We build load locks and transfer chambers for chip-making tools, and each tool needs its own vacuum source beside the chamber.
We want a water-cooled dry vacuum pump that does the whole job alone, without a separate backing pump.

1. Pump air, nitrogen and water vapour from atmosphere to below 1×10⁻³ mbar, with a peak speed of at least 150 m³/h. No oil may enter the gas path.
2. Inlet on top to ISO-K63; exhaust at the side to KF25, at atmospheric pressure.
3. Floor space at most 500 × 500 mm, inlet face at most 430 mm above the floor, mass at most 50 kg with its fluids. It must be liftable by hoist.
4. Supply: 200 to 208 V, three-phase, 50/60 Hz, behind a 16 A breaker. Conducted emissions to industrial class A.
5. Cooling water: 2 l/min at 15 to 35 °C, up to 7 bar, through 3/8 inch ISO 7241 B couplings. A failed water seal must not wet the vacuum side, the motor or the electrics.
6. Nitrogen: 3 to 7 bar from 1/4 inch tube, using no more than 20 standard l/min.
7. Continuous running, with no overhaul in the first two years (17,500 hours).
8. It bolts to four M8 points on a 260 mm circle and must not shake the tool. If the moving parts seize or break up, nothing may leave the casing and the pump must stay on its bolts.
9. The tool starts it and reads its state through a 25-way D-sub socket; service uses a 9-way one. A person standing beside it must also be able to run it and read it.
10. We need 500 a year. This is a premium product: uptime matters more than purchase price, but we will not pay for features that do not serve uptime.

**Design reasoning**

**One machine across six decades of pressure**

From 1,000 mbar to 10⁻³ mbar the gas changes its behaviour. Near atmosphere it has to be driven round in bladed channels; below roughly 10 mbar a fast smooth wall can drag it along. I need both in one casing.

A scroll pump at 1,500 rpm would have to swallow 150 / 60 / 1,500 = 1.7 litres a turn, too bulky for 50 kg, and its tip seals wear into dust. A multi-stage Roots pump at 6,000 rpm needs 0.42 litre a turn in its first stage, then several more stages on two shafts with timing gears. I choose one upright shaft with nothing touching in the gas path: five drag stages, then six regenerative ones.

**Speed sets the size**

The first drag groove lies between a drum wall of 77.5 mm radius and a fixed cylinder at 84 mm. That annulus is 3,300 mm². At 18,000 rpm the wall moves at 146 m/s. With a 180 mm lead and 13% taken by ribs, the ceiling is 3,300 mm² × 0.87 × 0.325 × 73 m/s = 245 m³/h before back-leakage. At 12,000 rpm it would be 163 m³/h, which leaves almost nothing for leakage.

A two-pole cage motor at just over 300 Hz, to cover its slip, gives 18,000 rpm directly. On 50 Hz mains the same motor would need a 6:1 gear. Rated torque is 1.6 N m, so 1.6 × 1,885 rad/s = 3.0 kW.

**Nesting keeps the inlet low**

Each drag stage has 38 mm of groove. Laid end to end, the five would add 152 mm and put the inlet at 539 mm. Instead, a drum with three walls runs between three fixed cylinders, and the gas goes down, up, down, up and down, working outward. The spaces shrink from 6.5 to 2 mm as the gas is compressed.

The regenerative stages are six concentric rings with 600 blades under one disc, running in a 24 mm channel plate. Six separate discs and plates would add about 200 mm. A stripper in each channel stops the gas and turns it into the next channel inward, so atmospheric pressure acts on the smallest ring.

**Gaps set for heat and speed**

The Ø220 disc has a rim speed of 207 m/s; as a free ring it carries 2,760 × 207² = 118 MPa. Disc and drum are aluminium 2618, which keeps its strength at 120 °C. The drum's walls swell outward, so their outside gaps are 0.45, 0.5 and 0.6 mm, while 0.2 mm is enough inside.

Under the disc the gap is 0.12 mm, set by a ground shim. Warming to the 100 °C trip takes an estimated 0.065 mm and run-out 0.025 mm, which leaves 0.03 mm. That sum leaves out the drum's pull at speed, which bends the disc's rim down; this must be worked out before release, and the shim changed to suit. With the pump hot, this is its tightest gas gap.

**Thrust, bearings and oil**

A bearing above the rotor would sit in high vacuum, so the rotor overhangs. The gas lifts it with an estimated 1,300 N at most. Its weight takes 60 N and a wave spring at the lower 7303 bearing 630 N, leaving 610 N for two 7005 bearings in tandem; a third faces them.

The hollow shaft lifts perfluoropolyether oil from a metering cup to the upper bearings, and the oil drains back past the motor. A labyrinth with 0.15 mm radial gap, purged with nitrogen, parts oil from gas. Two Ø0.65 jets behind 1.5 bar pass about 7.5 l/min each: one feeds the seal, the other dilutes the fifth channel.

**Water with nowhere bad to go**

An O-ring under a gallery lid could leak water into the vacuum. The lid over the gallery in the deck is therefore stir-welded. The motor sleeve has two O-rings at each end of its jacket, with a groove between them that drains outside through a Ø3 hole. A drip shows a failed ring while the second still holds.

At 0.9 efficiency the pump draws 3.3 kW; if all of it reaches the water, 2 l/min warms by 24 K. A 75 °C thermostat stops the drive when water is lost.

**One frame with four dry rooms**

The body carries ports, motor, feet and electronics. A billet of Ø292 × 229 would weigh 41 kg, and much of it would end as chips. An A356 sand casting with cored bays suits 500 a year, and die-casting tools for such cores would not pay. The foundry impregnates it. The water gallery is milled and lidded first, and the rest is machined afterwards.

Four webs make four bays: mains and tool sockets, console, motor drive, and nitrogen. Power parts sit on flats close to the water. Each bay has a cast cover on a gasket, with screws that need a key.

The body rests on its four feet through rubber buffers. On each foot, a steel stop floats in a cap under the body and is held by a retaining ring, so metal takes over if the rotor seizes.

**Making and buying**

- Disc and drum are turned from forgings. The disc's blades are milled, and its underside is faced with the drum already shrunk in, because that fit dishes it.
- Fixed cylinders, channel plate and upper housing are turned 6061; the plate is hard-anodised.
- The shaft is 42CrMo4, gun-drilled and ground.
- Sheet-metal parts are laser-cut, and small fittings turned stainless steel.
- Bearings, seals, couplings, valves, sensors, power module, chokes and display are bought.

**Order of assembly**

1. Balance the whole rotor, then part it at the hub.
2. Pass the shaft up into the body; fit upper bearings and seal from above.
3. Push the motor in its sleeve up from below, then fit lower bearing and sump.
4. Bolt on the channel plate, shim the rotor while the lower bearing's spring pulls it down, slide the warmed disc and drum on, and check the 0.12 mm gap.
5. Lower the upper housing with its fixed cylinders. Lead-ins on the ribs guide it over the drum.
6. Fit boards, looms, covers and outside fittings.

**Against the brief**

1. *Pressure and speed:* to be tested with air, nitrogen and water vapour, exhausting to atmosphere. The 245 m³/h ceiling leaves room for leakage. No oil in the gas path: by design, but the purged seal needs proving.
2. *Flanges:* met, ISO-K63 on top (Ø95) and KF25 at the side (Ø40).
3. *Size and mass:* met, against 430 mm, 500 × 500 mm and 50 kg. Inlet at 387 mm; about 410 × 440 mm on the floor without hoses, or 455 × 440 with the mains cable coiled; 43.5 kg with oil, and about 0.2 kg of water. Two M8 lifting eyes take the hoist, with about 22 kg on each if the slings hang straight. That pull is across their shanks and their 140 kg rating is along them, so the maker must confirm a sideways rating. Where a ring stops when tight depends on where its threads start, so on each pump both are shimmed to stand near upright. In the model one would stand near level, and a 0.2 mm shim under it turns it by 0.2 / 1.25 × 360 = 58°, to within 10° of upright like the other.
4. *Supply:* met by calculation at rated power. At 0.9 efficiency and 0.9 power factor, 3.0 kW draws 10.7 A at 200 V. The 2.4 N m torque peak would draw 16 A at full speed, so run-up behind the breaker is to be tested. Emissions: to be tested. 
5. *Water:* couplings met, both 3/8 inch ISO 7241 B; cooling at 35 °C and tightness at 7 bar to be tested. Stainless fittings sit in an aluminium casting. Only the jacket's wet seats are coated so far, so a coating for the other passages must be specified, and the buyer asked whether the water is inhibited. No single O-ring failure wets vacuum, motor or electrics.
6. *Nitrogen:* met by calculation, 2 × 7.5 = 15 l/min of the 20 allowed.
7. *Two years:* not yet shown. With a 530 N spring at the lower bearing, the upper pair would have 710 N to carry and a basic life of an estimated 27,000 hours, but about 17,000 if the inner rings run 5 K warmer than the outer. That falls short of 17,500, hence the 630 N spring. With the weaker one, each of the pair would carry at most (710 + 270 preload) / 2 = 490 N, or 490 × ∛(27 / 17) = 572 N with the rings 5 K apart. The stronger one spares each at least a third of the 100 N, because the three upper bearings are alike and the gas presses the pair harder than the third. So the pair's life with the rings 5 K apart is an estimated 17,000 × (572 / 539)³ = 20,300 hours at least. The lower bearing pays for it: its own life drops from an estimated 40,000 hours to 40,000 × (530 / 630)³ = 23,800. These are lives of single bearings, and all must last together. The upper pair and the lower bearing have a joint basic life of only about 20,300 / (2 + (20,300 / 23,800)^1.11)^0.9 = 7,900 hours, well short of 17,500. Basic life leaves out what clean oil and a light load add, so before release the bearing maker must work out the joint life with this oil; if that is short too, other bearings are needed. To be tested.
8. *Mounting:* bolt circle met, four Ø9 holes on 260 mm; vibration to be tested. A seizure puts an estimated 4.2 kN on each foot. Seizure and burst both need a test before release. There is no touchdown bearing, so a failed bearing lets the rotor touch; both tests must cover that case.
9. *Control:* both sockets met. Running it while standing: missed, because the keys lie less than 200 mm above the floor and the user has to crouch. The console slopes towards the eye, but reading its 59 × 16 mm display from standing height is to be tested. Before release, keys and display must move to a box on a lead, fixed to the tool at standing height; this takes room on the tool, and the lead joins the emissions test. The box, its fixing and the lead's way out of the console have still to be worked out, and the buyer must name the place on the tool. The model still has keys and display in the console on the body.
10. *Volume and price:* the processes suit 500 a year; not costed.

design.py (build123d, millimetres) builds the pieces and their assembly, and ends with product, the parts list, where each made piece names the folder of its shop programs. Its other words: bodies: what moves as one, the first standing still; joins: how the copies of a body hold; joints: a tree, each at 0 in the pose drawn; holds_by: the pair that keeps a setting, or hand, or load; stops: copies that meet at the end of a range; order: each copy with the way it comes from, and how far; show: about six seconds of the product at work; yearly: how many are made in a year; spec: the ratings, loads, sizes and flows of such a product; drives: what moves each axis; tools: tool points with their payload; harnesses: wires and cables with their ends, holds and runs, cut to length; fills: oil, gas, sand, potting or vacuum in a vessel, not drawn. Part 1 of 6:

FILE: design.py
"""Water-cooled single-shaft dry vacuum pump: five drag stages over six regenerative stages, with nitrogen purge.

Angles run about the upright axis from +x. At a bay or pad, u points outward, t anticlockwise and z up.
"""

import math

from build123d import *


# Heights over the floor
Z_BASE = 30
Z_COLLAR = 196
Z_PORT = 231
Z_DECK = 255
Z_SEAM = 259
Z_RING = 287
Z_SHOULDER = 356.5
Z_CROWN = 368
Z_INLET = 387

# Body
BODY_R = 146
RING_R = 143
POSTS = (0, 90, 180, 270)
INTERFACE, CONSOLE, DRIVE, GAS = BAYS = (-45, 45, 135, -135)
EARTH_PAD, BLANK_PAD, PURGE_PAD = PADS = (-30, 90, -150)
PAD_U, PAD_LONG, PAD_HIGH, PAD_SLOPE, PAD_BLEND = 149, 61, 35, 35, 8
EYES, EYE_TURNS, EYE_U = (0, 180), (80, 80), 143
EYE_SHIM = 8.1, 14, 0.2  # under the first eye, which would else stop at 22 degrees, near level; threads start anywhere, so shims are chosen for both eyes of each pump
SCALLOP_D, SCALLOP_TOP, SCALLOP_LEAN = 16, 68, 12
KEY_WAY_D, KEY_WAY_Z, KEY_WAY_LEAN = 13, 10, 24  # the scallop's floor: it points at the socket of an M8 floor bolt
SEAT_U = 103
GASKET_T, GASKET_FITTED, GASKET_HALF = 1, 0.8, 82.5
LAND_U, LAND_RIB = SEAT_U - GASKET_FITTED, (98, 105)  # the gasket's land, and the rib that carries it along the top of a bay
LIP_U, POST_Z = 120, 34
RECESS_HALF, RECESS_Z, RECESS_R = 97.5, 39, 14
BAY_HALF, BAY_Z, BAY_TOP = 80, 47, 192
WEB, TUBE_R = 12, 79
COLD_U, COLD_HALF, COLD_Z = 82, 36, (51, 188)  # cooled flat at the back of each bay
CORING_PLAN, CORING_R = [(84.5, 36.5), (61.5, 51.5), (84, 74)], 128  # u and t
CORING_Z, WATER_RIB = {INTERFACE: 216, CONSOLE: 228, DRIVE: 228, GAS: 220}, 18
DOME_R, Z_DOME = (30, 54), 210
WAY_R, POWER_Z, SIGNAL_Z, GAS_WAY_Z = 100, 70, 98, 92  # cable ways through the webs; the one to the gas bay keeps under a weep hole
POWER_WEBS, SIGNAL_WEBS = {0: POWER_Z, 90: POWER_Z}, {0: SIGNAL_Z, 90: SIGNAL_Z, 180: GAS_WAY_Z}
POWER_WAYS, SIGNAL_WAYS = WAYS = (POWER_WEBS, 16), (SIGNAL_WEBS, 20)  # with their holes
MOTOR_BORE_R, MOTOR_SPIGOT_R = 70, 60
Z_JACKET_TOP, Z_MOTOR_ROOF, THROAT_R = 175, 199, 21
BODY_STOCK, PAD_STOCK, CAST_FILLET, CORE_DRAFT = 3, 2, 3, 1.5
SPOT_FACES = {"water in": 42, "water out": 34, "eye": 22, "thermistor": 10}

# Feet
FOOT_T, FOOT_HOLE_R, FOOT_HOLE_D, FOOT_TOE, FOOT_HEEL = 6, 130, 9, 12, 17
BUFFER_R, BUFFER_CAP_D, BUFFER_CAP_H = 105, 31, 30.5
BUFFER_D, BUFFER_H, BUFFER_PLATE, BUFFER_THREAD, BUFFER_SOCKET, BUFFER_BUSH = 25, 15, 2, 8, 7, (12.5, 8)
BUFFER_CAP_BORE, BUFFER_CAP_T, BUFFER_CAP_SUNK, BUFFER_CAP_SCREW_L = 27, 6, 10, 20
BUFFER_SEAT = BUFFER_D - 0.4, 3  # grips the rubber's end: diameter and depth
Z_BUFFER = Z_BASE + BUFFER_CAP_SUNK - BUFFER_CAP_T
STOP_D, STOP_HEAD, STOP_H = 21, (26, 4), Z_BUFFER - BUFFER_H - FOOT_T
STOP_RING, STOP_RING_GAP, STOP_GROOVE = (23, 28.4, 1.2), 25, (26.7, 28)  # ring for a 27 bore: inside, outside, thickness; its gap in degrees; its groove, from the cap's top

# Covers
COVER_GAP, COVER_WALL, COVER_EDGE, COVER_DRAFT = 1, 4, 2.5, 1
COVER_SCREWS = [(t, z) for t in (-87.5, 87.5) for z in (57, 178)]
COVER_HEAD_U, COVER_HEAD_D = 107, 11
SHELL_BEVEL, BOX_BEVEL = (112, 45), (119, 57)  # under a cover: u at its foot, and its slope
BOX_CORNER, BOX_ROOT, BOX_DRAFT = 4, 6, 3
INTERFACE_U, INTERFACE_HALF, INTERFACE_Z = 192.5, 69, 65
GAS_U, GAS_HALF, GAS_Z, GAS_SHELL_R = 180.5, 76, 68, 150
CONSOLE_U, CONSOLE_HALF, CONSOLE_Z = 213, 79.5, 112
INTERFACE_BOX = dict(front=INTERFACE_U, half=INTERFACE_HALF, floor=INTERFACE_Z)
GAS_BOX = dict(front=GAS_U, half=GAS_HALF, floor=GAS_Z, radius=GAS_SHELL_R)
CONSOLE_BOX = dict(front=CONSOLE_U, half=CONSOLE_HALF, floor=CONSOLE_Z, console=True)
GLAND_ANGLE, GLAND_U, GLAND_Z = -80, 147.5, 115
GLAND_FLAT = [(2, -33, 7), (17, 0, 10), (2, 33, 7), (-14, 0, 10)]
GLAND_THREAD, GLAND_BOSS, GLAND_BORE, GLAND_WAY = (20, 9, 1.5), (32, 13), 16, 30  # M20 x 1.5; width and depth of its boss, and of the bore behind
GLAND_SEAL_U, GLAND_SEAL_L = GLAND_U + 12.5, 10
TRAY_HALF, TRAY_U, TRAY_Z, TRAY_TOP, TRAY_LIP, TRAY_T = 60, 150, 53.5, 84, 62.5, 1.5
TRAY_SCREWS = [(-54, 71.5), (54, 71.5)]
TRAY_LEDGE = 4
HATCH_U, HATCH_HALF = (158, 178), 47  # under the tray, to the interface board's plugs
SOCKET_U, SOCKET_Z, SOCKET_SUNK = 156, 112, 1.6  # on the far side of the interface box, where a straight plug has room
SOCKET_PLATE, SOCKET_WINDOW, SOCKET_SCREWS = (44, 76), (36, 57), [(0, -33.5), (0, 33.5)]
SOCKET_WALL = COVER_WALL * (math.cos(math.radians(BOX_DRAFT)) + math.sin(math.radians(BOX_DRAFT)))
TOOL_SOCKET, SERVICE_SOCKET = (10, 47), (-10, 25)  # D-sub 25 and 9: place across their plate, and screw pitch
PANEL_T, PANEL_Z, PANEL_THICK = (-68, 0), (72, 103), 2
PANEL_SCREWS, PANEL_BOSS = [(-62, 87.5), (-6, 87.5)], 5

# Keypad: x across, y up the slope from its top edge
KEYPAD_U, KEYPAD_Z, KEYPAD_SLOPE = 168, 190.5, 45
KEYPAD_W, KEYPAD_H, FASCIA_T = 151, 57, 1.5
DISPLAY_AT, DISPLAY_W, DISPLAY_H = (-36, -17.5), 59, 16
DIAL_AT, DIAL, DIAL_HUB, DIAL_SPLIT, DIAL_WEB = (46, -21.5), (24, 15), (7, 4.5), 26, 1.7
KEY, KEY_GAP = (9.5, 6), 0.3
KEYS = [(-4.5 + 22 * k, -43.5) for k in range(4)] + [(-62.5, -34.5), (-47.5, -44)]
LAMPS = [(-34.5, -30.5 - 5 * k) for k in range(3)]
KEY_BOARD_DEPTH = 6.5
KEY_BOARD_LUGS, LUG_W = {(8, -8): (0, 1), (-69, -48): (-1, -1), (-24, -48): (0, -1), (69, -34): (1, 0)}, 7  # screws, and the way from each to the window's edge
MAT_T, MAT_RIM, SWITCH_H, KEY_PLAY, KEY_PROUD = 1.2, 1.2, 1.5, 0.4, 0.6
SKIRT_OUTSIDE, SKIRT_INSIDE = [(0.75, MAT_T), (0.1, 4)], [(0.45, 0), (-0.3, 3)]  # how much wider than its key at each height
SWITCHES = KEYS + [(DIAL_AT[0] + x, DIAL_AT[1] + y) for x, y in ((-16, 0), (0, 10), (16, 0), (0, -10))]
MAT_POSTS = [(-47, -34), (-16.5, -35), (6.5, -34), (19, -10), (24, -34.5), (68, -9)]
MAT_PLAN = [(-62, -41), (-58, -50), (-31, -50), (-27, -48), (-21, -48), (-17, -51.5), (65, -51.5), (70.2, -46), (70.2, -6), (16, -6), (16, -31), (-31, -31), (-31, -42.5), (-38, -42.5), (-38, -31), (-62, -31)]

# Upper housing
BARREL_R, CROWN_R = 127.5, 113
HOUSING_SCREWS = (135, 8, 35.5)  # radius, count, first angle
ISO_OD, ISO_T, ISO_RECESS, ISO_RECESS_DEEP = 95, 12, 70, 4.5  # ISO-K63
CLAW_GROOVE, CLAW_DEEP = (ISO_OD / 2 - 7.5, ISO_OD / 2 - 2.5), 2  # ISO-K63
RIM_GROOVE = 1.5, 7.5  # ISO-K63, for the retaining ring: radius, and depth under the face
INLET_BORE, NECK_D, NECK_SPIGOT, WELD_R, WELD_SUNK = 66, 76, 72, 42, 2
DISH_R, Z_DISH = 64, 362  # room for the claw clamps
CHAMBER_R, Z_ROOF, Z_LINER_TOP = 117, 352, 347
HOUSING_SEAL = (250, 3)
SCREEN_R, SCREEN_T, SCREEN_SCREWS, SCREEN_CELL, SCREEN_PITCH = 57, 1, (52, 4, 45), 6, 7

# Drag stages
Z_RIB, Z_DRUM_TOP = 303, 341
DRUM_WALLS = [(74, 77.5), (92, 95.5), (106.5, 110)]
DRAG_GAP, RIB_STARTS, RIB_T = 0.2, 6, 4
DRUM_GROWTH = 0.25, 0.3, 0.4  # more gap outside each wall, which swells 0.23, 0.33 and 0.44 at full speed and 100 K over its stator
RIB_LEAD_IN = 0.6, 2  # guides the ribs over the drum as the head is lowered
INNER_WALL, MIDDLE_WALL, OUTER_WALL = (84, 88), (99, 104), (112, CHAMBER_R + 0.05)
RIB_HIGH = Z_DRUM_TOP - Z_RIB
# tip radius and lead; right-handed ribs lead the gas down, left-handed (negative) ones up
INNER_RIBS = (DRUM_WALLS[0][1] + DRAG_GAP + DRUM_GROWTH[0], 180), (DRUM_WALLS[1][0] - DRAG_GAP, -144)
MIDDLE_RIBS = (DRUM_WALLS[1][1] + DRAG_GAP + DRUM_GROWTH[1], 120), (DRUM_WALLS[2][0] - DRAG_GAP, -96)
OUTER_RIBS = DRUM_WALLS[2][1] + DRAG_GAP + DRUM_GROWTH[2], 96
INNER_SCREWS, MIDDLE_SCREWS = (72, 6, 0), (92.5, 6, 30)
ROOF_THREADS = [(INNER_SCREWS, 4, 9), (MIDDLE_SCREWS, 3, 7), (SCREEN_SCREWS, 3, 6)]  # size and depth
DRAG_FLANGE, DUST_LIP = 4, (3, 2)

# Regenerative stages: radius, channel width, ring width, blade height, blades
STAGES = [(104, 15, 6, 4.5, 132), (88, 13, 5, 4, 120), (74, 11, 4.5, 4, 108), (61.5, 10, 4, 4, 96), (50, 9, 3.5, 3.5, 80), (39.5, 8, 3.5, 3.5, 64)]
CHANNEL_HIGH = 12, 11.5, 11, 11, 10, 10  # keyholes of six times the blade's section
CHANNEL_STEP = 2, 2, 1.5, 1.5, 1, 1
# Gaps inside and outside each ring, cold. A ring swells 0.28 (first) to 0.11 (sixth) at full speed and 100 K over the plate, so that
# of the two flanks between neighbouring channels one is close when cold and the other when hot
RING_GAPS = [(0.1, 0.35), (0.1, 0.31), (0.08, 0.28), (0.08, 0.25), (0.08, 0.22), (0.08, 0.19)]
DISC_GAP = 0.12  # over the lands between the channels, cold, as the rotor shim sets it. Warming to the 100 C trip takes 0.065 of it, and run-out 0.025
PLATE_R, PLATE_T = 122.5, 24
PLATE_SCREWS, PLATE_DOWEL = (116.5, 8, 0), (116.5, 22.5)
INNER_PLATE_SCREWS = (29.5, 4, 25)  # hold the plate's middle down against the exhaust pressure under it
NECK_DEEP, RING_HIGH, BLADE_T, RUN_GAP, PORT_W, STRIPPER_OVER = 7.5, 8, 1.2, 0.2, 6, 1
HUB_RIM, HUB_FILLET, KEY_W, KEY_L, KEYWAY_R, KEYSEAT_R = (32, 6), 7.5, 4, 16, 12.8, 8.5  # DIN 6885 key
TRIM_HOLES, TRIM_SCREWS, DISC_THREAD = (64, 12, 0), (2, 3), 6.5  # for trimming the balance
DISC_R, DISC_T, HUB_R, HUB_H, HUB_BORE, HUB_FIT = 110, 16, 22, 40, 22, 0.015
HUB_SPIGOT = 38, 4  # the hub swells more than the shaft, so the steel rotor washer centres it from outside
HUB_SEAL, HUB_SEAL_D, HUB_SEAL_L = (21.5, 3), 26.7, 4  # under the rotor washer; shuts the keyway, which would join exhaust and inlet
DRUM_STEP, DRUM_FLOOR, DRUM_FIT, DRUM_SCREWS = 6, 7, 0.08, (85, 8, 0)
DRUM_SEAT, DRUM_LIP, DRUM_SEAL = (DRUM_WALLS[0][0] - 0.3, 106), 3, (195, 2)  # the drum swells more than the disc, so a lip centres it from outside
DRUM_SPIGOT = DRUM_SEAT[1] + DRUM_FIT / 2, DRUM_LIP + 0.3
Z_DISC = Z_DECK + PLATE_T + DISC_GAP
Z_DRUM = Z_DISC + DISC_T - DRUM_STEP
Z_KEY = Z_DISC + HUB_H / 2

# Shaft, bearings and seal
# The gas lifts the rotor with up to 1300 N. Its weight takes 60 and the sprung lower bearing 630; two upper bearings in tandem share the rest,
# and a third faces them. Basic life at that load, with the mounted preload: at least 33,000 h above, 23,800 h below.
UPPER_BEARING, LOWER_BEARING = (25, 47, 12, 6.4, 15), (17, 47, 14, 8.7, 10)  # 7005 and 7303: bore, outside, width, ball, balls
Z_UPPER, Z_LOWER, LOWER_FIT, BEARING_FLOAT = 204, 52, 0.012, 0.03
UPPER_FIT = 0.001  # 0 to 0.002 over the bore that is marked on the set: each 0.001 adds 60 N to its 150 N of preload
Z_SEAL = Z_UPPER + 3 * UPPER_BEARING[2]
Z_SHAFT, Z_SHAFT_TOP, OIL_BORE = 28, 346, 6
SEAL_D, SEAL_FLANGE_R, SEAL_FLANGE_T, SEAL_SPIGOT_R, SEAL_SCREWS = 32, 34.5, 8, 22, (29.5, 4, 0)
SEAL_NOSE_R, SEAL_FLANGE_Z = UPPER_BEARING[1] / 2 - 0.01, (Z_DECK - SEAL_FLANGE_T - Z_SEAL, Z_DECK - 0.3 - Z_SEAL)
SEAL_GAP, LABYRINTH_DEEP, LABYRINTH = 0.15, 1.5, [(9.5, 13.5)] + [(z, z + 1.5) for z in range(16, 35, 3)]  # the lowest groove takes the nitrogen
SEAL_FEED_D, SEAL_FEED_Z, SEAL_PLUG, SEAL_PLUG_THREAD = 2, 11.5, 3, 3.8
SEAL_NOSE_BORE, OIL_GROOVE = 42, (0.8, 3)
THROWER_D, THROWER_Z, THROWER_ROOT, SEAL_FOOT_D = 38, (4.7, 5.8), 0.6, 31  # keeps the oil from the labyrinth
OVERFLOWS, OVERFLOW_D, OVERFLOW_Z, OVERFLOW_LEAN, OVERFLOW_NOTCH = (-33, 147), 3.5, 2.7, 38, (5, 4.7)  # drain the room over the upper bearings
SHIM_T, ROTOR_WASHER_D, ROTOR_WASHER_T, ROTOR_WASHER_SEAT = 1, 46, 8, 4.5
OIL_HOLE_D, OIL_HOLE_Z, METER_D, METER_Z = 2, 3, 1, 10
NOSE_D, SHAFT_NECK_D, SHAFT_COLLAR_D = 12, 24, 35
NOZZLE_BORE, NOZZLE_MOUTH, NOZZLE_TIP, NOZZLE_L, NOZZLE_SPIGOT = 4, 5.6, 6, 5, 8
FLINGER_D, FLINGER_T, FLINGER_HUB_D, FLINGER_H, FLINGER_CUP, Z_FLINGER = 78, 2, 48, 16.5, (20.5, 22), 180
BALANCE_D, BALANCE_T, BALANCE_L, BALANCE_HOLES = 52, 9, 18, (22, 8, 0)  # the lower plane for trimming the balance
RETURN_D, RETURN_L, RETURN_FLANGE, RETURN_RECESS, RETURN_RUN_OUT = 31, 12, 2, (42, 0.8), 4
RETURN_WALL_R, RETURN_DRAINS, RETURN_DRAIN_D = 18, (19.6, 8, 22.5), 2.5
RETURN_ROOT, RETURN_LEAD, RETURN_STARTS, RETURN_GROOVE = 30, -32, 4, 3  # left-handed
LOCK_THREAD, ROTOR_THREAD, GRINDING_RELIEF, CENTRE_D = (17, 1), (16, 1.5), (0.3, 2), 5
NOZZLE_SEAT = (8, 14)
RETURN_Z = (Z_UPPER - RETURN_L - Z_SHAFT, Z_UPPER - 3 - Z_SHAFT)
Z_BEARING_PLATE, BEARING_PLATE_T, SUMP_R = 58, 8, 64
BEARING_SEAT_H, BEARING_PLATE_H = 14, 15.5
BEARING_PLATE_SCREWS, RETAINER_SCREWS, RETAINER_THREAD = (59.5, 6, 0), (32, 3, 30), 10
WAVE_D, WAVE_STRIP, WAVE_TURNS, WAVES, WAVE_FREE, WAVE_H = (39, 46.2), 0.5, 4, 4, 4.97, 3.3  # 376 N/mm: 630 N and 1100 MPa as fitted
RETAINER_D, RETAINER_SPIGOT_D, RETAINER_BORE, RETAINER_T, DRAINS, DRAIN_D = 74, 53, 38, 7, (45, 4, 30), 8

# Motor and sump
Z_CORE, CORE_H, STATOR_R, STATOR_BORE_R, AIR_GAP, MOTOR_SEAT_D = 110, 60, 55, 28, 0.4, 32
SLOTS, SLOT_R, SLOT_W, SLOT_MOUTH, END_TURNS, END_TURNS_R = 24, (29.5, 44), (4, 7.6), 2, 22, 48
STATOR_FIT, STATOR_STOP = 0.1, 1  # the stop is narrow, so that the oil notches stay open
SNAP_WIRE, SNAP_GAP, SNAP_EDGE = 3.2, 18, 7  # DIN 7993 ring, which carries the stator if the sleeve runs hot
LINER_T, LINER_CUFF, WEDGE, OIL_NOTCHES, OIL_NOTCH_R = 0.25, 2.5, (1, 3.4), 8, 2
BARS, BAR_D, BAR_HOLE, END_RING_BORE, END_RING_T = (23.5, 18, 0), 5, 5.1, 37, 8
SLEEVE_FLANGE_R, SLEEVE_FLANGE_T, SUMP_T = 88, 10, 8
SLEEVE_SCREWS, SUMP_SCREWS, SUMP_HEAD_SUNK = (80, 8, 22.5), (80, 8, 0), 4
JACKET_R, JACKET_Z, JACKET_W, JACKET_PITCH, JACKET_GROOVES = 62, 120, 8, 11, 5
# Each end of the jacket has a wet O-ring, a leak groove that drains to the outside, and a dry guard O-ring. Each ring has a bore of its own, so that none is pushed past a hole.
SEAT_STEP, LEAD_IN_L = 1, 3
JACKET_SEATS = [(MOTOR_BORE_R + SEAT_STEP, 96.5), (MOTOR_BORE_R, 110), (MOTOR_SPIGOT_R, Z_JACKET_TOP), (MOTOR_SPIGOT_R - SEAT_STEP, 188)]  # radius and mouth
JACKET_SEALS, JACKET_SEAL_W = [(137, 3), (135, 3), (115, 3), (113, 3)], 4
JACKET_SEAL_Z = [mouth + 2 * LEAD_IN_L for _, mouth in JACKET_SEATS]
LEAK_Z, WEEP_ANGLE, WEEP_D = [mouth - 1 for _, mouth in JACKET_SEATS[1::2]], POSTS[2], 3
SLEEVE_PLAY = 0.04, 0.1, 0.1, 0.03  # on the radius in each seat: the dry ones are the pilots; the wet ones are coated, and the shrunk-in stator swells them by 0.04
FEED_Z, FEED_U, FEED_WAY, FILLER_Z, FILLER_U, FILLER_WAY = 80.5, 68, 30, 49, 69, 17
FEED_THREAD, OIL_PLUG_THREAD = (20, 1.5), (10, 1)
SLEEVE_PORTS = [(DRIVE, FEED_U, FEED_Z, 28, *FEED_THREAD), (GAS, FILLER_U, FILLER_Z, 16, *OIL_PLUG_THREAD)]  # place, spot face, thread and pitch
HEADER_U, HEADER_W, SHELF_THREAD = 62.5, 12, 9
SUMP_SEAL, DRAIN_AT = (135, 3), (0, 40)
CUP_D, CUP_FIT, CUP_BORE, CUP_H, CUP_LIP, CUP_SUNK = 24, 0.07, 18, 21, (14, 2), 3
Z_SLEEVE = Z_BASE - SLEEVE_FLANGE_T
SNAP_GROOVE = STATOR_R + SNAP_WIRE / 2, (Z_CORE - SNAP_WIRE - 0.4 - Z_SLEEVE, Z_CORE - Z_SLEEVE)  # radius and heights; a sheet's play for the stack

# Exhaust and water
EXHAUST_BOSS_Y, EXHAUST_L, EXHAUST_BOSS_D, EXHAUST_BORE, EXHAUST_THREAD = -148, 18, 41, 22, 26
EXHAUST_PITCH, EXHAUST_STUB_L, EXHAUST_COLLAR, EXHAUST_SEAL, EXHAUST_SEAL_D = 1.5, 13, (33, 1.5), (26.5, 2), 31.2
KF_OD, KF_RIM, KF_RECESS, KF_RECESS_DEEP, KF_TUBE, KF_TAPER = 40, 3, 26.2, 2.5, 28, 15  # KF25
WATER_X, WATER_IN_Y, WATER_IN_Z, WATER_OUT_Y, WATER_OUT_Z = 52, -137, 225, -142, 215.5
STRAINER_D, STRAINER_L, STRAINER_CAP_L, STRAINER_THREAD, STRAINER_FLATS = 41, 38.5, 5, 30, 38
STRAINER_PITCH, STRAINER_THREAD_L, STRAINER_CAP_STUB, STRAINER_SEAL, STRAINER_SEAL_D = 1.5, 12, 9, (30.5, 2), 35.2
STRAINER_CHAMBER, STRAINER_SEAT = (28.4, 26), (15.9, 29)  # diameter and depth
NIPPLE_L, SOCKET_L, SOCKET_SLEEVE_L, PLUG_L = 28, 55, 21, 46.5
SOCKET_DEEP, SOCKET_SEAL, SOCKET_SEAL_DEEP = 24, (18.7, 2.6), 13
POPPET_ROOM = [(5.1, 0), (4.6, 0.6), (4.6, 2), (5.6, 2), (5.6, 15), (4, 15)]  # radius and depth
RELIEF_DEEP, RELIEF_W = 1, 3  # undercut of a thread
STUD_D, STUD_FLATS, STUD_HEX, WASHER_T, SPRING_WASHER = 8, 17, 6, 1.6, (8.8, 14.8, 2)
STUD_L = 25
STUD_STUB = 12
PORT_SEAL, PORT_SEAL_D, PLUG_SEAL, PLUG_SEAL_D = (17.5, 2), 22, (14, 2), 18.4  # under the strainer and under the water plug
G38, G38_PITCH, G38_L, G14, G14_PITCH, G14_L, G18, G18_PITCH, G18_L = 16.66, 1.337, 12, 13.16, 1.337, 11, 9.73, 0.907, 7.5  # ISO 228 pipe threads
TAP_DRILLS = {G38: 15.25, G14: 11.8, G18: 8.8}
EXHAUST_WAY, EXHAUST_RISER, PURGE_WAY, PURGE_RISER = 12, 7, 4, 2.5
WATER_BORE, WATER_RISER_Y = 8, -76
GALLERY_R, GALLERY_W, GALLERY_DEEP, GALLERY_TURN = (92, 66), 10, 9, 276
LID_W, LID_T, LID_SKIM, LID_PLAY = 14, 2.7, 0.3, 0.1  # welded over the gallery, so that no seal parts water from vacuum
INSERT_D, INSERT_L, CHECK_SEAT, RELIEF_SEAT = 5.5, 7.5, 22, 9  # pressed-in valves, and the depths of their seats
RELIEF_ANGLE, RELIEF_U, RELIEF_Z, RELIEF_WAY = 188, 144, 247.5, 2.5  # lets shut-in water off as it warms
PLATE_SEAL, PORT_SEAL_DEEP = (214, 3), 1.55
DECK_SEALS = [(HOUSING_SEAL, Z_SEAM), (PLATE_SEAL, Z_DECK)]
JACKET_IN = math.degrees(math.acos(WATER_X / GALLERY_R[1]))

# Purge
PURGE_T, SUPPLY_D, TUBE_BEND = 12, 6.35, 14
TUBE_D, TUBE_WALL = 6, 1  # metric tube for 1/4 inch
TUBE_PAD_U, TUBE_BOX_U = 228, 213
FITTING_U, FITTING_L, FITTING_NUT_AT, FITTING_NUT_L, TUBE_SEAT = 175, 13, 9, 12.5, 9
GAS_OUTLETS, GAS_INLET = [(-33, 139), (-33, 117)], (-11, 117)
GAUGE_PORT = GAS_INLET[0], GAS_OUTLETS[0][1]
GAUGE_SCREW, GAUGE_SEAL, GAUGE_THREAD = (6, 10), (6.2, 10, 1), 11  # a gauge goes here while the regulator is set
GAS_WINDOW_T, GAS_WINDOW_Z = (-60, 0), (106, 150)
MANIFOLD_U, MANIFOLD_T, MANIFOLD_Z = (135, 169.5), (-64, 4), (104, 162)
MANIFOLD_SCREWS, PAD_THREAD = [(-56, 156), (-24, 156)], 7
VALVE_AT, VALVE_SEAT_D, CROSS_U, GAS_WAY, GAS_PLUG, GAS_PLUG_THREAD = (-11, 143), 3.3, (146, 154), 5, 6, 8
SENSOR_AT, SENSOR_L, VALVE_L, BRANCH_Z = (GAS_OUTLETS[0][0], 131.5), 26, 30, 124  # the sensor lies between the branch and the seal's restrictor
CARTRIDGE_SEAL, CARTRIDGE_RECESS, NOSE_SEAL = (14, 1.5), (17.5, 1.15), (5, 1.5)  # under a cartridge's hexagon, and between its inlet and outlet
GAS_PORT, CARTRIDGE_PORT = (G18, G18_PITCH, 9, 11), (14, 1, 8, 14)  # thread, pitch, its length and the depth
JET_U, JET_THREAD = FITTING_U - GAS_PORT[3], 6.5
JET_D, JET_BORE, JET_RELIEF, JET_SLOT = 0.65, 2, (0.6, 1.5), (1.6, 1.2)  # restrictors, 7.5 standard l/min each
JET_SCREW, JET_L, JET_HEAD = 5, 5, (7.5, 2.5)
SEAL_FEED_R, BALLAST_R, FEED_SEAL, FEED_SEAT = 29.5, STAGES[4][0], (2.5, 1.5), (6, 1.15)

# Electrics
BOARD_T, BOARD_W, BOARD_H, BOARD_Z, STANDOFF_L = 1.6, 116, 80, 146, 12
BOARD_HOLES = [(t, z) for t in (-30, 30) for z in (-34, 34)]
INTERFACE_BOARD_U, INTERFACE_BOARD_Z, INTERFACE_BOARD_W, POST_THREAD = 180, 138, 84, 6
CONTROL_BOARD = (-73, 73), (-53, -4)
# where the wires meet the boards
PHASES_Y, MAINS_X, FILTERED_X, LINK_X = (-20, 0, 20), -49, 51, 47.5
SUPPLY_LINK_Y, INVERTER_LINK_Y, MOTOR_TERMINAL = -17, -14, (6.6, -29)
PLUG_WAYS = {"supply": 2, "thermistor": 3, "protector": 2, "service": 3, "inverter": 5, "gas": 6, "interface": 10, "tool": 11}  # JST PH; no two on a board are alike
CONTROL_PLUGS = {"supply": (-62, -20), "interface": (-47, -42), "thermistor": (23, -11), "inverter": (58, -44), "gas": (60, -22)}
BAY_PLUGS = {"supply": ((-47, 20), 90), "inverter": ((-52, 15), 90), "protector": ((-21, 26), 0), "interface": ((35, 0), -90), "tool": ((-9, 33), 0), "service": ((16, 33), 0)}  # place and turn
# pins of the power module: three emitters, W, V, U and plus; ten for the logic; three pairs for the floating drivers
POWER_PINS, POWER_HOLE, DRIVER_HOLE, MODULE_PIN_H = [(6.6 * k, -14.5) for k in range(-3, 4)], 2.3, 1, 15
DRIVER_PINS = [(x, 14.5) for x in [*range(-21, -2, 2), *[2.5 + 7.5 * k + side for k in range(3) for side in (0, 2)]]]
MODULE, MODULE_PITCH, THERMOSTAT_PITCH, THERMOSTAT_TABS, THERMOSTAT_Z = (52.5, 31, 5.6), 46, 24, 6, 176
THERMOSTAT_D, THERMOSTAT_H, THERMOSTAT_CAP, THERMOSTAT_TOP, THERMOSTAT_LONG = 15, 11, (17, 4.5), 20, 32
RECTIFIER_AT, TERMINAL_AT, TERMINAL_W, TERMINAL_PITCH, BOND_AT = (19, 84), (-24, 78), 20, 42, (19, 57)
THERMISTOR_ANGLE, THERMISTOR_U, THERMISTOR_Z, THERMISTOR_SLOPE, THERMISTOR_L, THERMISTOR_HEAD = 50, 82, 195.5, 35, 67, 7
PROTECTOR_ANGLE, PROTECTOR_R, PROTECTOR_D, PROTECTOR_H = 195, 39.5, 9, 4.5  # on the lower end turns
CHOKE_Z, CHOKE_CORE, CHOKE_COIL, CHOKE_FOOT = 81.5, (60, 25, 50), (40, 45, 30), (46, 1.5)  # EI 60 x 25, under the supply board
CHOKE_SCREWS, CHOKE_LEADS_U, CHOKE_LEAD_Z = [(t, z) for t in (-26, 26) for z in (-18, 18)], (100, 117), 64
FILTER_CHOKE_X, FILTER_CHOKE_W, FILTER_CHOKE_H, FILTER_CHOKE_EYE, FILTER_CHOKE_HEADER = 14.5, 42, 27, 13, 2
FILTER_CHOKE_PINS, FILTER_CHOKE_WIRE, FILTER_CHOKE_HOLE = ((-14, 14), (-16, 0, 16)), 1.5, 1.8  # the ends of a winding, and the three rows
POLES, POLE_U, DC_TABS, AC_TABS, TAB_H = (-10.5, 0, 10.5), 8, [(-10, -10), (10, -10)], [(-10, 10), (0, 10), (10, 10)], 22  # terminal block and rectifier
FEED_BORE, FEED_ENDS, FEED_PINS, FEED_PIN_ENDS, FEED_PIN_D = 16, (-11, 23), (4, 3, 270), (-17, 29), 2.4
SIGNAL_PINS, SIGNAL_PIN_D, MOTOR_PLUG = [(-4.1, -2.4), (4.1, -2.4)], 1, (13, 10)  # all five pins are live, and lie 2.7 from the shell and each other
TAB, RING_BARREL = (6.3, 0.8), (7, 4.8, 2)  # IEC 61210 tab; start, length and height of the earth ring's barrel
D_SUB_PITCH, D_SUB_ROWS, D_SUB_CUPS = 2.77, 2.84, 13
CABLE_D, TIE_BAND, TIE_BITE = 10.5, (4.8, 1.3), 0.1
TIED_R, TIED_ANGLES = 11, (230, 160, 87, 15, 295)  # where the coiled cable passes its tie, from the gland on
MOTOR_WIRE_D, WIRE_D, SHEATH_END = 3, 1.3, 126  # bores for the wires in a motor plug; where the mains cable is stripped
CLIPS = [(DRIVE, -26, 102), (DRIVE, 26, 102), (GAS, -26, 94)]  # bay, t and z of the loom
CLIP_D, CLIP_T, CLIP_W, CLIP_SCREW, CLIP_LEGS = 5, 1.2, 10, 10.5, 2.4
BOARD_U, CLIP_U = COLD_U + STANDOFF_L + BOARD_T, COLD_U + CLIP_T + CLIP_D / 2
GROMMET_BORE, SIGNAL_GROMMET_BORE, GROMMET_RIM, GROMMET_LIP = 8, 16, 2.5, 2  # the first is snug on a sleeved pair, the second passes a ten-way plug
MOUNT, MOUNT_FLOOR, MOUNT_SLOT, MOUNT_THREAD = (10, 15, 7), 1.2, (5, 4.3, 5.8), 7  # saddle for a cable tie; width, floor and roof of the tie's slot
# bay, its left or right web, radius, height, and the loom's lean from upright
WEB_MOUNTS = {
    "mains": (INTERFACE, -1, 100, 102, 0), "interface": (INTERFACE, 1, 107, 145, 0), "console left": (CONSOLE, -1, 107, 135, 0),
    "console right": (CONSOLE, 1, 107, 130, 0), "thermistor": (CONSOLE, 1, 105, 180, 90), "inverter": (DRIVE, -1, 107, 140, 0)}
GAS_MOUNT, GAS_PAIR = (22, 120), (93, 26, 148)  # on the gas bay's cold flat, and the plug pair over it
TIE_BASE, TIE_BASE_BOSS, TIE_BASE_SLOT = (19, 1.5), (11, 5), (4, 2)  # width and height of a stick-on base's plate, its boss and the tie's slot
ROOF_BASES = {"interface roof": (INTERFACE, 142, 36), "console roof": (CONSOLE, 140, 18)}  # inside the covers: bay, u and t
FLOOR_BASES = {"floor left": (148, -63), "floor right": (148, 63)}  # inside the console

# Screws: thread pitch, clearance hole, cap head, key, counterbore
METRIC = {3: (0.5, 3.4, 5.5, 2.5, 6.5), 4: (0.7, 4.5, 7, 3, 8), 5: (0.8, 5.5, 8.5, 4, 9), 6: (1, 6.6, 10, 5, 11), 8: (1.25, 9, 13, 6, 15)}
HEAD_SUNK = {4: 4.2, 5: 5.5, 6: 6.5}
VENT = {3: 0.8, 4: 1, 5: 1.2}  # bore of a screw in a blind hole under vacuum
SQUEEZE, GROOVE_W = 0.77, 1.33  # depth and width of an O-ring's groove, in cords

UP, DOWN, FRONT, BACK, OUTWARD, INWARD = Vector(0, 0, 1), Vector(0, 0, -1), Vector(0, -1, 0), Vector(0, 1, 0), Vector(1, 0, 0), Vector(-1, 0, 0)
EXHAUST_AT, WATER_IN_AT, WATER_OUT_AT = Vector(0, EXHAUST_BOSS_Y, Z_PORT), Vector(WATER_X, WATER_IN_Y, WATER_IN_Z), Vector(-WATER_X, WATER_OUT_Y, WATER_OUT_Z)
THERMISTOR_AT = Vector(THERMISTOR_U, 0, THERMISTOR_Z).rotate(Axis.Z, THERMISTOR_ANGLE)
THERMISTOR_OUT = UP.rotate(Axis.Y, 90 + THERMISTOR_SLOPE).rotate(Axis.Z, THERMISTOR_ANGLE)
STANDING = (Align.CENTER, Align.CENTER, Align.MIN)


# Places


def at(angle, u, t=0, z=0):
    return Vector(u, t, z).rotate(Axis.Z, angle)


def facing(angle, u, t=0, z=0):
    """The plane that looks outward there, with y up."""
    return Plane(at(angle, u, t, z), x_dir=at(angle, 0, 1), z_dir=at(angle, 1))


def pattern(holes, z=0):
    radius, count, first = holes
    return [at(first + 360 * k / count, radius, 0, z) for k in range(count)]


def keypad(depth=0):
    """The keypad's plane in the console cover, or one so far behind it."""
    normal = UP.rotate(Axis.Y, KEYPAD_SLOPE)
    return Plane(Vector(KEYPAD_U, 0, KEYPAD_Z) - normal * depth, x_dir=(0, 1, 0), z_dir=normal)


def purge_riser(radius, t, z=0):
    """Where the purge bore at t comes to that radius."""
    return at(PURGE_PAD, math.sqrt(radius**2 - t**2), t, z)


def mount_seats():
    """The seats of the tie mounts by name, with x along the loom."""
    seats = {}
    for name, (bay, side, radius, z, lean) in WEB_MOUNTS.items():
        web = bay + 45 * side
        seats[name] = Plane(at(web, radius, -side * WEB / 2, z), x_dir=UP.rotate(Axis.Y, lean).rotate(Axis.Z, web), z_dir=at(web, 0, -side))
    return {**seats, "gas": Plane(at(GAS, COLD_U, *GAS_MOUNT), x_dir=UP, z_dir=at(GAS, 1))}


def base_seats():
    """The seats of the tie bases on the covers' drafted insides by name, with x along the loom."""
    seats = {}
    for name, (bay, u, t) in ROOF_BASES.items():
        z = Z_COLLAR - COVER_GAP - COVER_WALL - (u - SEAT_U + PAD_STOCK) * math.tan(math.radians(CORE_DRAFT))
        seats[name] = Plane(Rot(0, 0, bay) * Pos(u, t, z) * Rot(0, 180 + CORE_DRAFT, 90))
    for name, (u, t) in FLOOR_BASES.items():
        z = CONSOLE_Z + COVER_WALL - (CONSOLE_U - COVER_WALL - u) * math.tan(math.radians(BOX_DRAFT))
        seats[name] = Plane(Rot(0, 0, CONSOLE) * Pos(u, t, z) * Rot(0, -BOX_DRAFT, 0))
    return seats


def stage_angles():
    """Inlet, stripper and outlet of each channel. Gas runs clockwise, and the last outlet lies over the exhaust bore."""
    angles, outlet = [], -90
    for radius, d, *_ in reversed(STAGES):
        half = math.degrees(math.asin(((d + STRIPPER_OVER + PORT_W) / 2 + 1) / radius))
        angles.insert(0, (outlet - 2 * half, outlet - half, outlet))
        outlet -= 2 * half
    return angles


# Features


def outline(points, plane=Plane.XZ):
    """A closed sketch through (x, y) or (x, y, corner radius)."""
    with BuildSketch(plane) as sketch:
        Polygon(*[p[:2] for p in points], align=None)
        for x, y, radius in (p for p in points if len(p) == 3):
            fillet(sketch.vertices().sort_by_distance((x, y, 0))[0], radius)
    return sketch.sketch


def window(xs, ys, radius=0, plane=Plane.XZ):
    """A rectangle between two x and two y."""
    corners = [(xs[0], ys[0]), (xs[1], ys[0]), (xs[1], ys[1]), (xs[0], ys[1])]
    return outline([(*c, radius) if radius else c for c in corners], plane)


def hexagon(flats, z=0, rotation=0):
    with BuildSketch(Plane.XY.offset(z)) as sketch:
        RegularPolygon(flats / 2, 6, major_radius=False, rotation=rotation)
    return sketch.sketch


def turned(points):
    with BuildPart() as solid:
        revolve(outline(points), Axis.Z)
    return solid.part


def hex_bar(flats, z0, z1, rotation=0):
    """A hexagon whose corners are turned off at both ends."""
    r, corner = flats / 2 - 0.1, 0.6 * flats
    drop = (corner - r) * math.tan(math.radians(30))
    with BuildPart() as bar:
        extrude(hexagon(flats, z0, rotation), z1 - z0)
        revolve(outline([(0, z0), (r, z0), (corner, z0 + drop), (corner, z1 - drop), (r, z1), (0, z1)]), Axis.Z, mode=Mode.INTERSECT)
    return bar.part

def sink(places, along, profile, mode=Mode.SUBTRACT):
    """Cuts a round form (radius, depth) into the piece at each place."""
    tool = turned([(0, profile[0][1]), *profile] + ([(0, profile[-1][1])] if profile[-1][0] else []))
    return add([Plane(place, z_dir=along).location * tool for place in places], mode=mode)


def bore(places, along, d, depth, mode=Mode.SUBTRACT):
    return sink(places, along, [(d / 2, 0), (d / 2, depth)], mode)


def drill(places, along, d, depth, mode=Mode.SUBTRACT):
    return sink(places, along, [(d / 2, 0), (d / 2, depth), (0, depth + 0.3 * d)], mode)


def ream(places, along, d, depth, mode=Mode.SUBTRACT):
    """A blind hole to H7."""
    return bore(places, along, d, depth, mode)


def tap_drill(d, pitch):
    return TAP_DRILLS.get(d, round(d - pitch + 0.01, 1))


def tap(places, along, d, depth, pitch=None, mode=Mode.SUBTRACT):
    pitch = pitch or METRIC[d][0]
    core, floor = tap_drill(d, pitch), depth + 2 * pitch
    return sink(places, along, [(d / 2, 0), (d / 2, depth), (core / 2, depth), (core / 2, floor), (0, floor + 0.3 * core)], mode)


def counterbore(places, along, d, sunk, depth):
    _, hole, _, _, wide = METRIC[d]
    sink(places, along, [(wide / 2, 0), (wide / 2, sunk), (hole / 2, sunk), (hole / 2, depth)])


def countersink(places, along, d, depth):
    hole = METRIC[d][1]
    sink(places, along, [(1.12 * d, 0), (hole / 2, 1.12 * d - hole / 2), (hole / 2, depth)])


def face_groove(ring, z):
    """The groove of an O-ring (bore, cord) in a face that looks up."""
    inside, cord = ring
    middle = (inside + cord) / 2
    return window((middle - GROOVE_W * cord / 2, middle + GROOVE_W * cord / 2), (z - SQUEEZE * cord, z))


def helical_ribs(r0, r1, z0, z1, lead, starts=RIB_STARTS, thick=RIB_T):
    """Ribs of even thickness between two radii; a negative lead is left-handed."""
    span = 360 * thick / abs(lead)
    section = Face.revolve(Edge.make_line((r0, 0, z0), (r1, 0, z0)), span, Axis.Z)
    rib = Solid.extrude_linear_with_rotation(section, (0, 0, z0), (0, 0, z1 - z0), 360 * (z1 - z0) / lead)
    return [rib.rotate(Axis.Z, 7 + 360 * k / starts) for k in range(starts)]


# Frame and housing


def collar():
    """The port collar as cast, with its pads and bosses blended in."""
    slope = (BODY_R - RING_R - 0.3) / (Z_SEAM - Z_COLLAR)
    inset = 2 * PAD_STOCK * math.tan(math.radians(PAD_SLOPE))
    with BuildPart() as part:
        revolve(outline([(0, Z_COLLAR - 30), (BODY_R + 30 * slope, Z_COLLAR - 30), (RING_R + 0.3 - 30 * slope, Z_SEAM + 30), (0, Z_SEAM + 30)]), Axis.Z)
        for angle in PADS:
            with BuildSketch(facing(angle, PAD_U + PAD_STOCK, 0, Z_PORT)):
                SlotOverall(PAD_LONG - inset, PAD_HIGH - inset)
            extrude(amount=-14 - PAD_STOCK, taper=-PAD_SLOPE)
        for place, d, spread, proud, deep in ((EXHAUST_AT, EXHAUST_BOSS_D - 2.5, 6.25, PAD_STOCK, 8), (WATER_IN_AT, STRAINER_D - 4, 1, 9, 17), (WATER_OUT_AT, 27, 6, 5, 20)):
            add(Plane(place, x_dir=DOWN, z_dir=BACK).location * turned([(0, -proud), (d / 2, -proud), (d / 2 + spread, deep), (0, deep)]))
        wall = max(part.faces().filter_by(GeomType.CONE), key=lambda face: face.area)
        for wire in wall.inner_wires():
            fillet(wire.edges(), PAD_BLEND if wire.center().Y > -RING_R / 1.5 else 3.5)
        revolve(window((0, 2 * BODY_R), (Z_COLLAR, Z_SEAM + BODY_STOCK)), Axis.Z, mode=Mode.INTERSECT)
    return part.part


def bay_room():
    """One bay between two webs and the recess that its cover sits in, as cored."""
    web, seat, draft = WEB / math.sqrt(2), SEAT_U + PAD_STOCK, math.tan(math.radians(CORE_DRAFT))
    root, side = TUBE_R / math.sqrt(2), BAY_HALF - (SEAT_U - BAY_HALF - web) * draft
    plan = [(BODY_R, BAY_HALF + (BODY_R - SEAT_U) * draft), (side + web, side, 5), (root + web / 2, root - web / 2, 4), (COLD_U + PAD_STOCK, COLD_HALF, 4)]
    with BuildPart() as room:
        extrude(outline([(p[0], -p[1], *p[2:]) for p in reversed(plan)] + plan, Plane.XY), Z_COLLAR)
        split(bisect_by=Plane((SEAT_U, 0, BAY_Z), z_dir=(draft, 0, 1)))
        split(bisect_by=Plane((SEAT_U, 0, BAY_TOP), z_dir=(draft, 0, -1)))
        floor, *_, ceiling = room.faces().sort_by(Axis.Z)
        fillet([edge for edge in floor.edges() + ceiling.edges() if edge.center().X < BODY_R - 1], CAST_FILLET)
        recess = window((PAD_STOCK - RECESS_HALF, RECESS_HALF - PAD_STOCK), (RECESS_Z + PAD_STOCK, Z_COLLAR - PAD_STOCK), RECESS_R - PAD_STOCK, facing(0, seat))
        extrude(recess, BODY_R + 5 - seat, taper=-COVER_DRAFT)
        fillet(room.faces().filter_by(Plane.YZ).filter_by_position(Axis.X, seat - 0.1, seat + 0.1)[0].outer_wire().edges(), CAST_FILLET)
        lip = [(LIP_U - 6 - BODY_STOCK, Z_BASE - BODY_STOCK), (BODY_R + 1, Z_BASE - BODY_STOCK), (BODY_R + 1, BAY_Z), (LIP_U, BAY_Z), (LIP_U, Z_BASE + 6)]
        extrude(outline(lip), RECESS_HALF, both=True)
    return room.part


def coring(angle):
    """Hollows the collar over a bay, up to its bores. One rib shuts the bay behind its cover, another carries the water outlet."""
    side = CORING_PLAN + [(CORING_R + 10, CORING_PLAN[-1][1])]
    with BuildPart() as room:
        with BuildSketch(Plane.XY.offset(COLD_Z[1]).rotated((0, 0, angle))) as plan:
            Polygon(*[(u, -t) for u, t in reversed(side)], *side, align=None)
            Circle(CORING_R, mode=Mode.INTERSECT)
            if angle == GAS:
                with Locations(Vector(-WATER_X, -CORING_R).rotate(Axis.Z, -angle)):
                    Rectangle(WATER_RIB, 2 * CORING_R, rotation=-angle, mode=Mode.SUBTRACT)
            add(window(LAND_RIB, (-CORING_R, CORING_R), 0, Plane.XY), mode=Mode.SUBTRACT)
            fillet([v for v in plan.vertices() if abs(v.Y) > 0.01], 4)
        extrude(amount=CORING_Z[angle] - COLD_Z[1])
        fillet(room.edges().group_by(Axis.Z)[-1], CAST_FILLET)
    return room.part


def motor_room(prints=0):
    """The motor bore, a dome round the bearing boss, and the way for the shaft, as cored."""
    (boss_r, dome_r), bore_r, throat_r = DOME_R, MOTOR_BORE_R - BODY_STOCK, THROAT_R - BODY_STOCK
    foot, shoulder, roof, top = Z_BASE - BODY_STOCK - prints, Z_JACKET_TOP - BODY_STOCK, Z_MOTOR_ROOF - BODY_STOCK, Z_SEAM + prints
    return turned([
        (0, foot), (bore_r - (Z_BASE - foot) / 10, foot), (bore_r, Z_BASE), (bore_r, shoulder, 4), (dome_r + 2, shoulder, 4), (dome_r, Z_DOME, CAST_FILLET), (boss_r, Z_DOME, CAST_FILLET), (boss_r - 1, roof, 4),
        (throat_r, roof, 4), (throat_r, Z_DECK), (throat_r - (top - Z_DECK) / 10, top), (0, top)])


def body_casting():
    """Collar, motor tube, four webs with their posts, and the bottom flange, with stock on all that is machined."""
    foot = Z_BASE - BODY_STOCK
    with BuildPart() as casting:
        revolve(outline([(0, foot), (BODY_R - 12 - BODY_STOCK, foot), (BODY_R - 12, Z_BASE), (BODY_R, POST_Z, 2), (BODY_R, Z_COLLAR), (0, Z_COLLAR)]), Axis.Z)
        add(collar())
        bay = bay_room()
        add([Rot(0, 0, angle) * bay for angle in BAYS], mode=Mode.SUBTRACT)
        add([coring(angle) for angle in BAYS], mode=Mode.SUBTRACT)
        add(motor_room(), mode=Mode.SUBTRACT)
        deck, top = Z_DECK + PAD_STOCK, Z_SEAM + BODY_STOCK
        revolve(outline([(0, deck), (PLATE_R - 4, deck, CAST_FILLET), (PLATE_R - 2, top), (0, top)]), Axis.Z, mode=Mode.SUBTRACT)
    return casting.part


def water_gallery(wide=GALLERY_W, z=Z_DECK):
    """Two arcs under the channel plate: round outside, and back inside."""
    first, (outer, inner) = math.degrees(math.atan2(WATER_RISER_Y, WATER_X)), GALLERY_R
    with BuildLine() as middle:
        for radius, start in ((outer, first), (inner, JACKET_IN)):
            ThreePointArc(*[at(a, radius) for a in (start, (start + GALLERY_TURN) / 2, GALLERY_TURN)])
        ThreePointArc(at(GALLERY_TURN, outer), at(GALLERY_TURN, (outer + inner) / 2, (outer - inner) / 2), at(GALLERY_TURN, inner))
    with BuildSketch(Plane.XY.offset(z)) as sketch:
        SlotArc(middle.wire(), wide)
    return sketch.sketch


def gallery_inlet():
    """Place, way, diameter and depth of the hole that is drilled before the lid goes on."""
    floor = Z_DECK - GALLERY_DEEP
    return [Vector(WATER_X, WATER_RISER_Y, floor)], DOWN, WATER_BORE - 1, floor - WATER_IN_Z
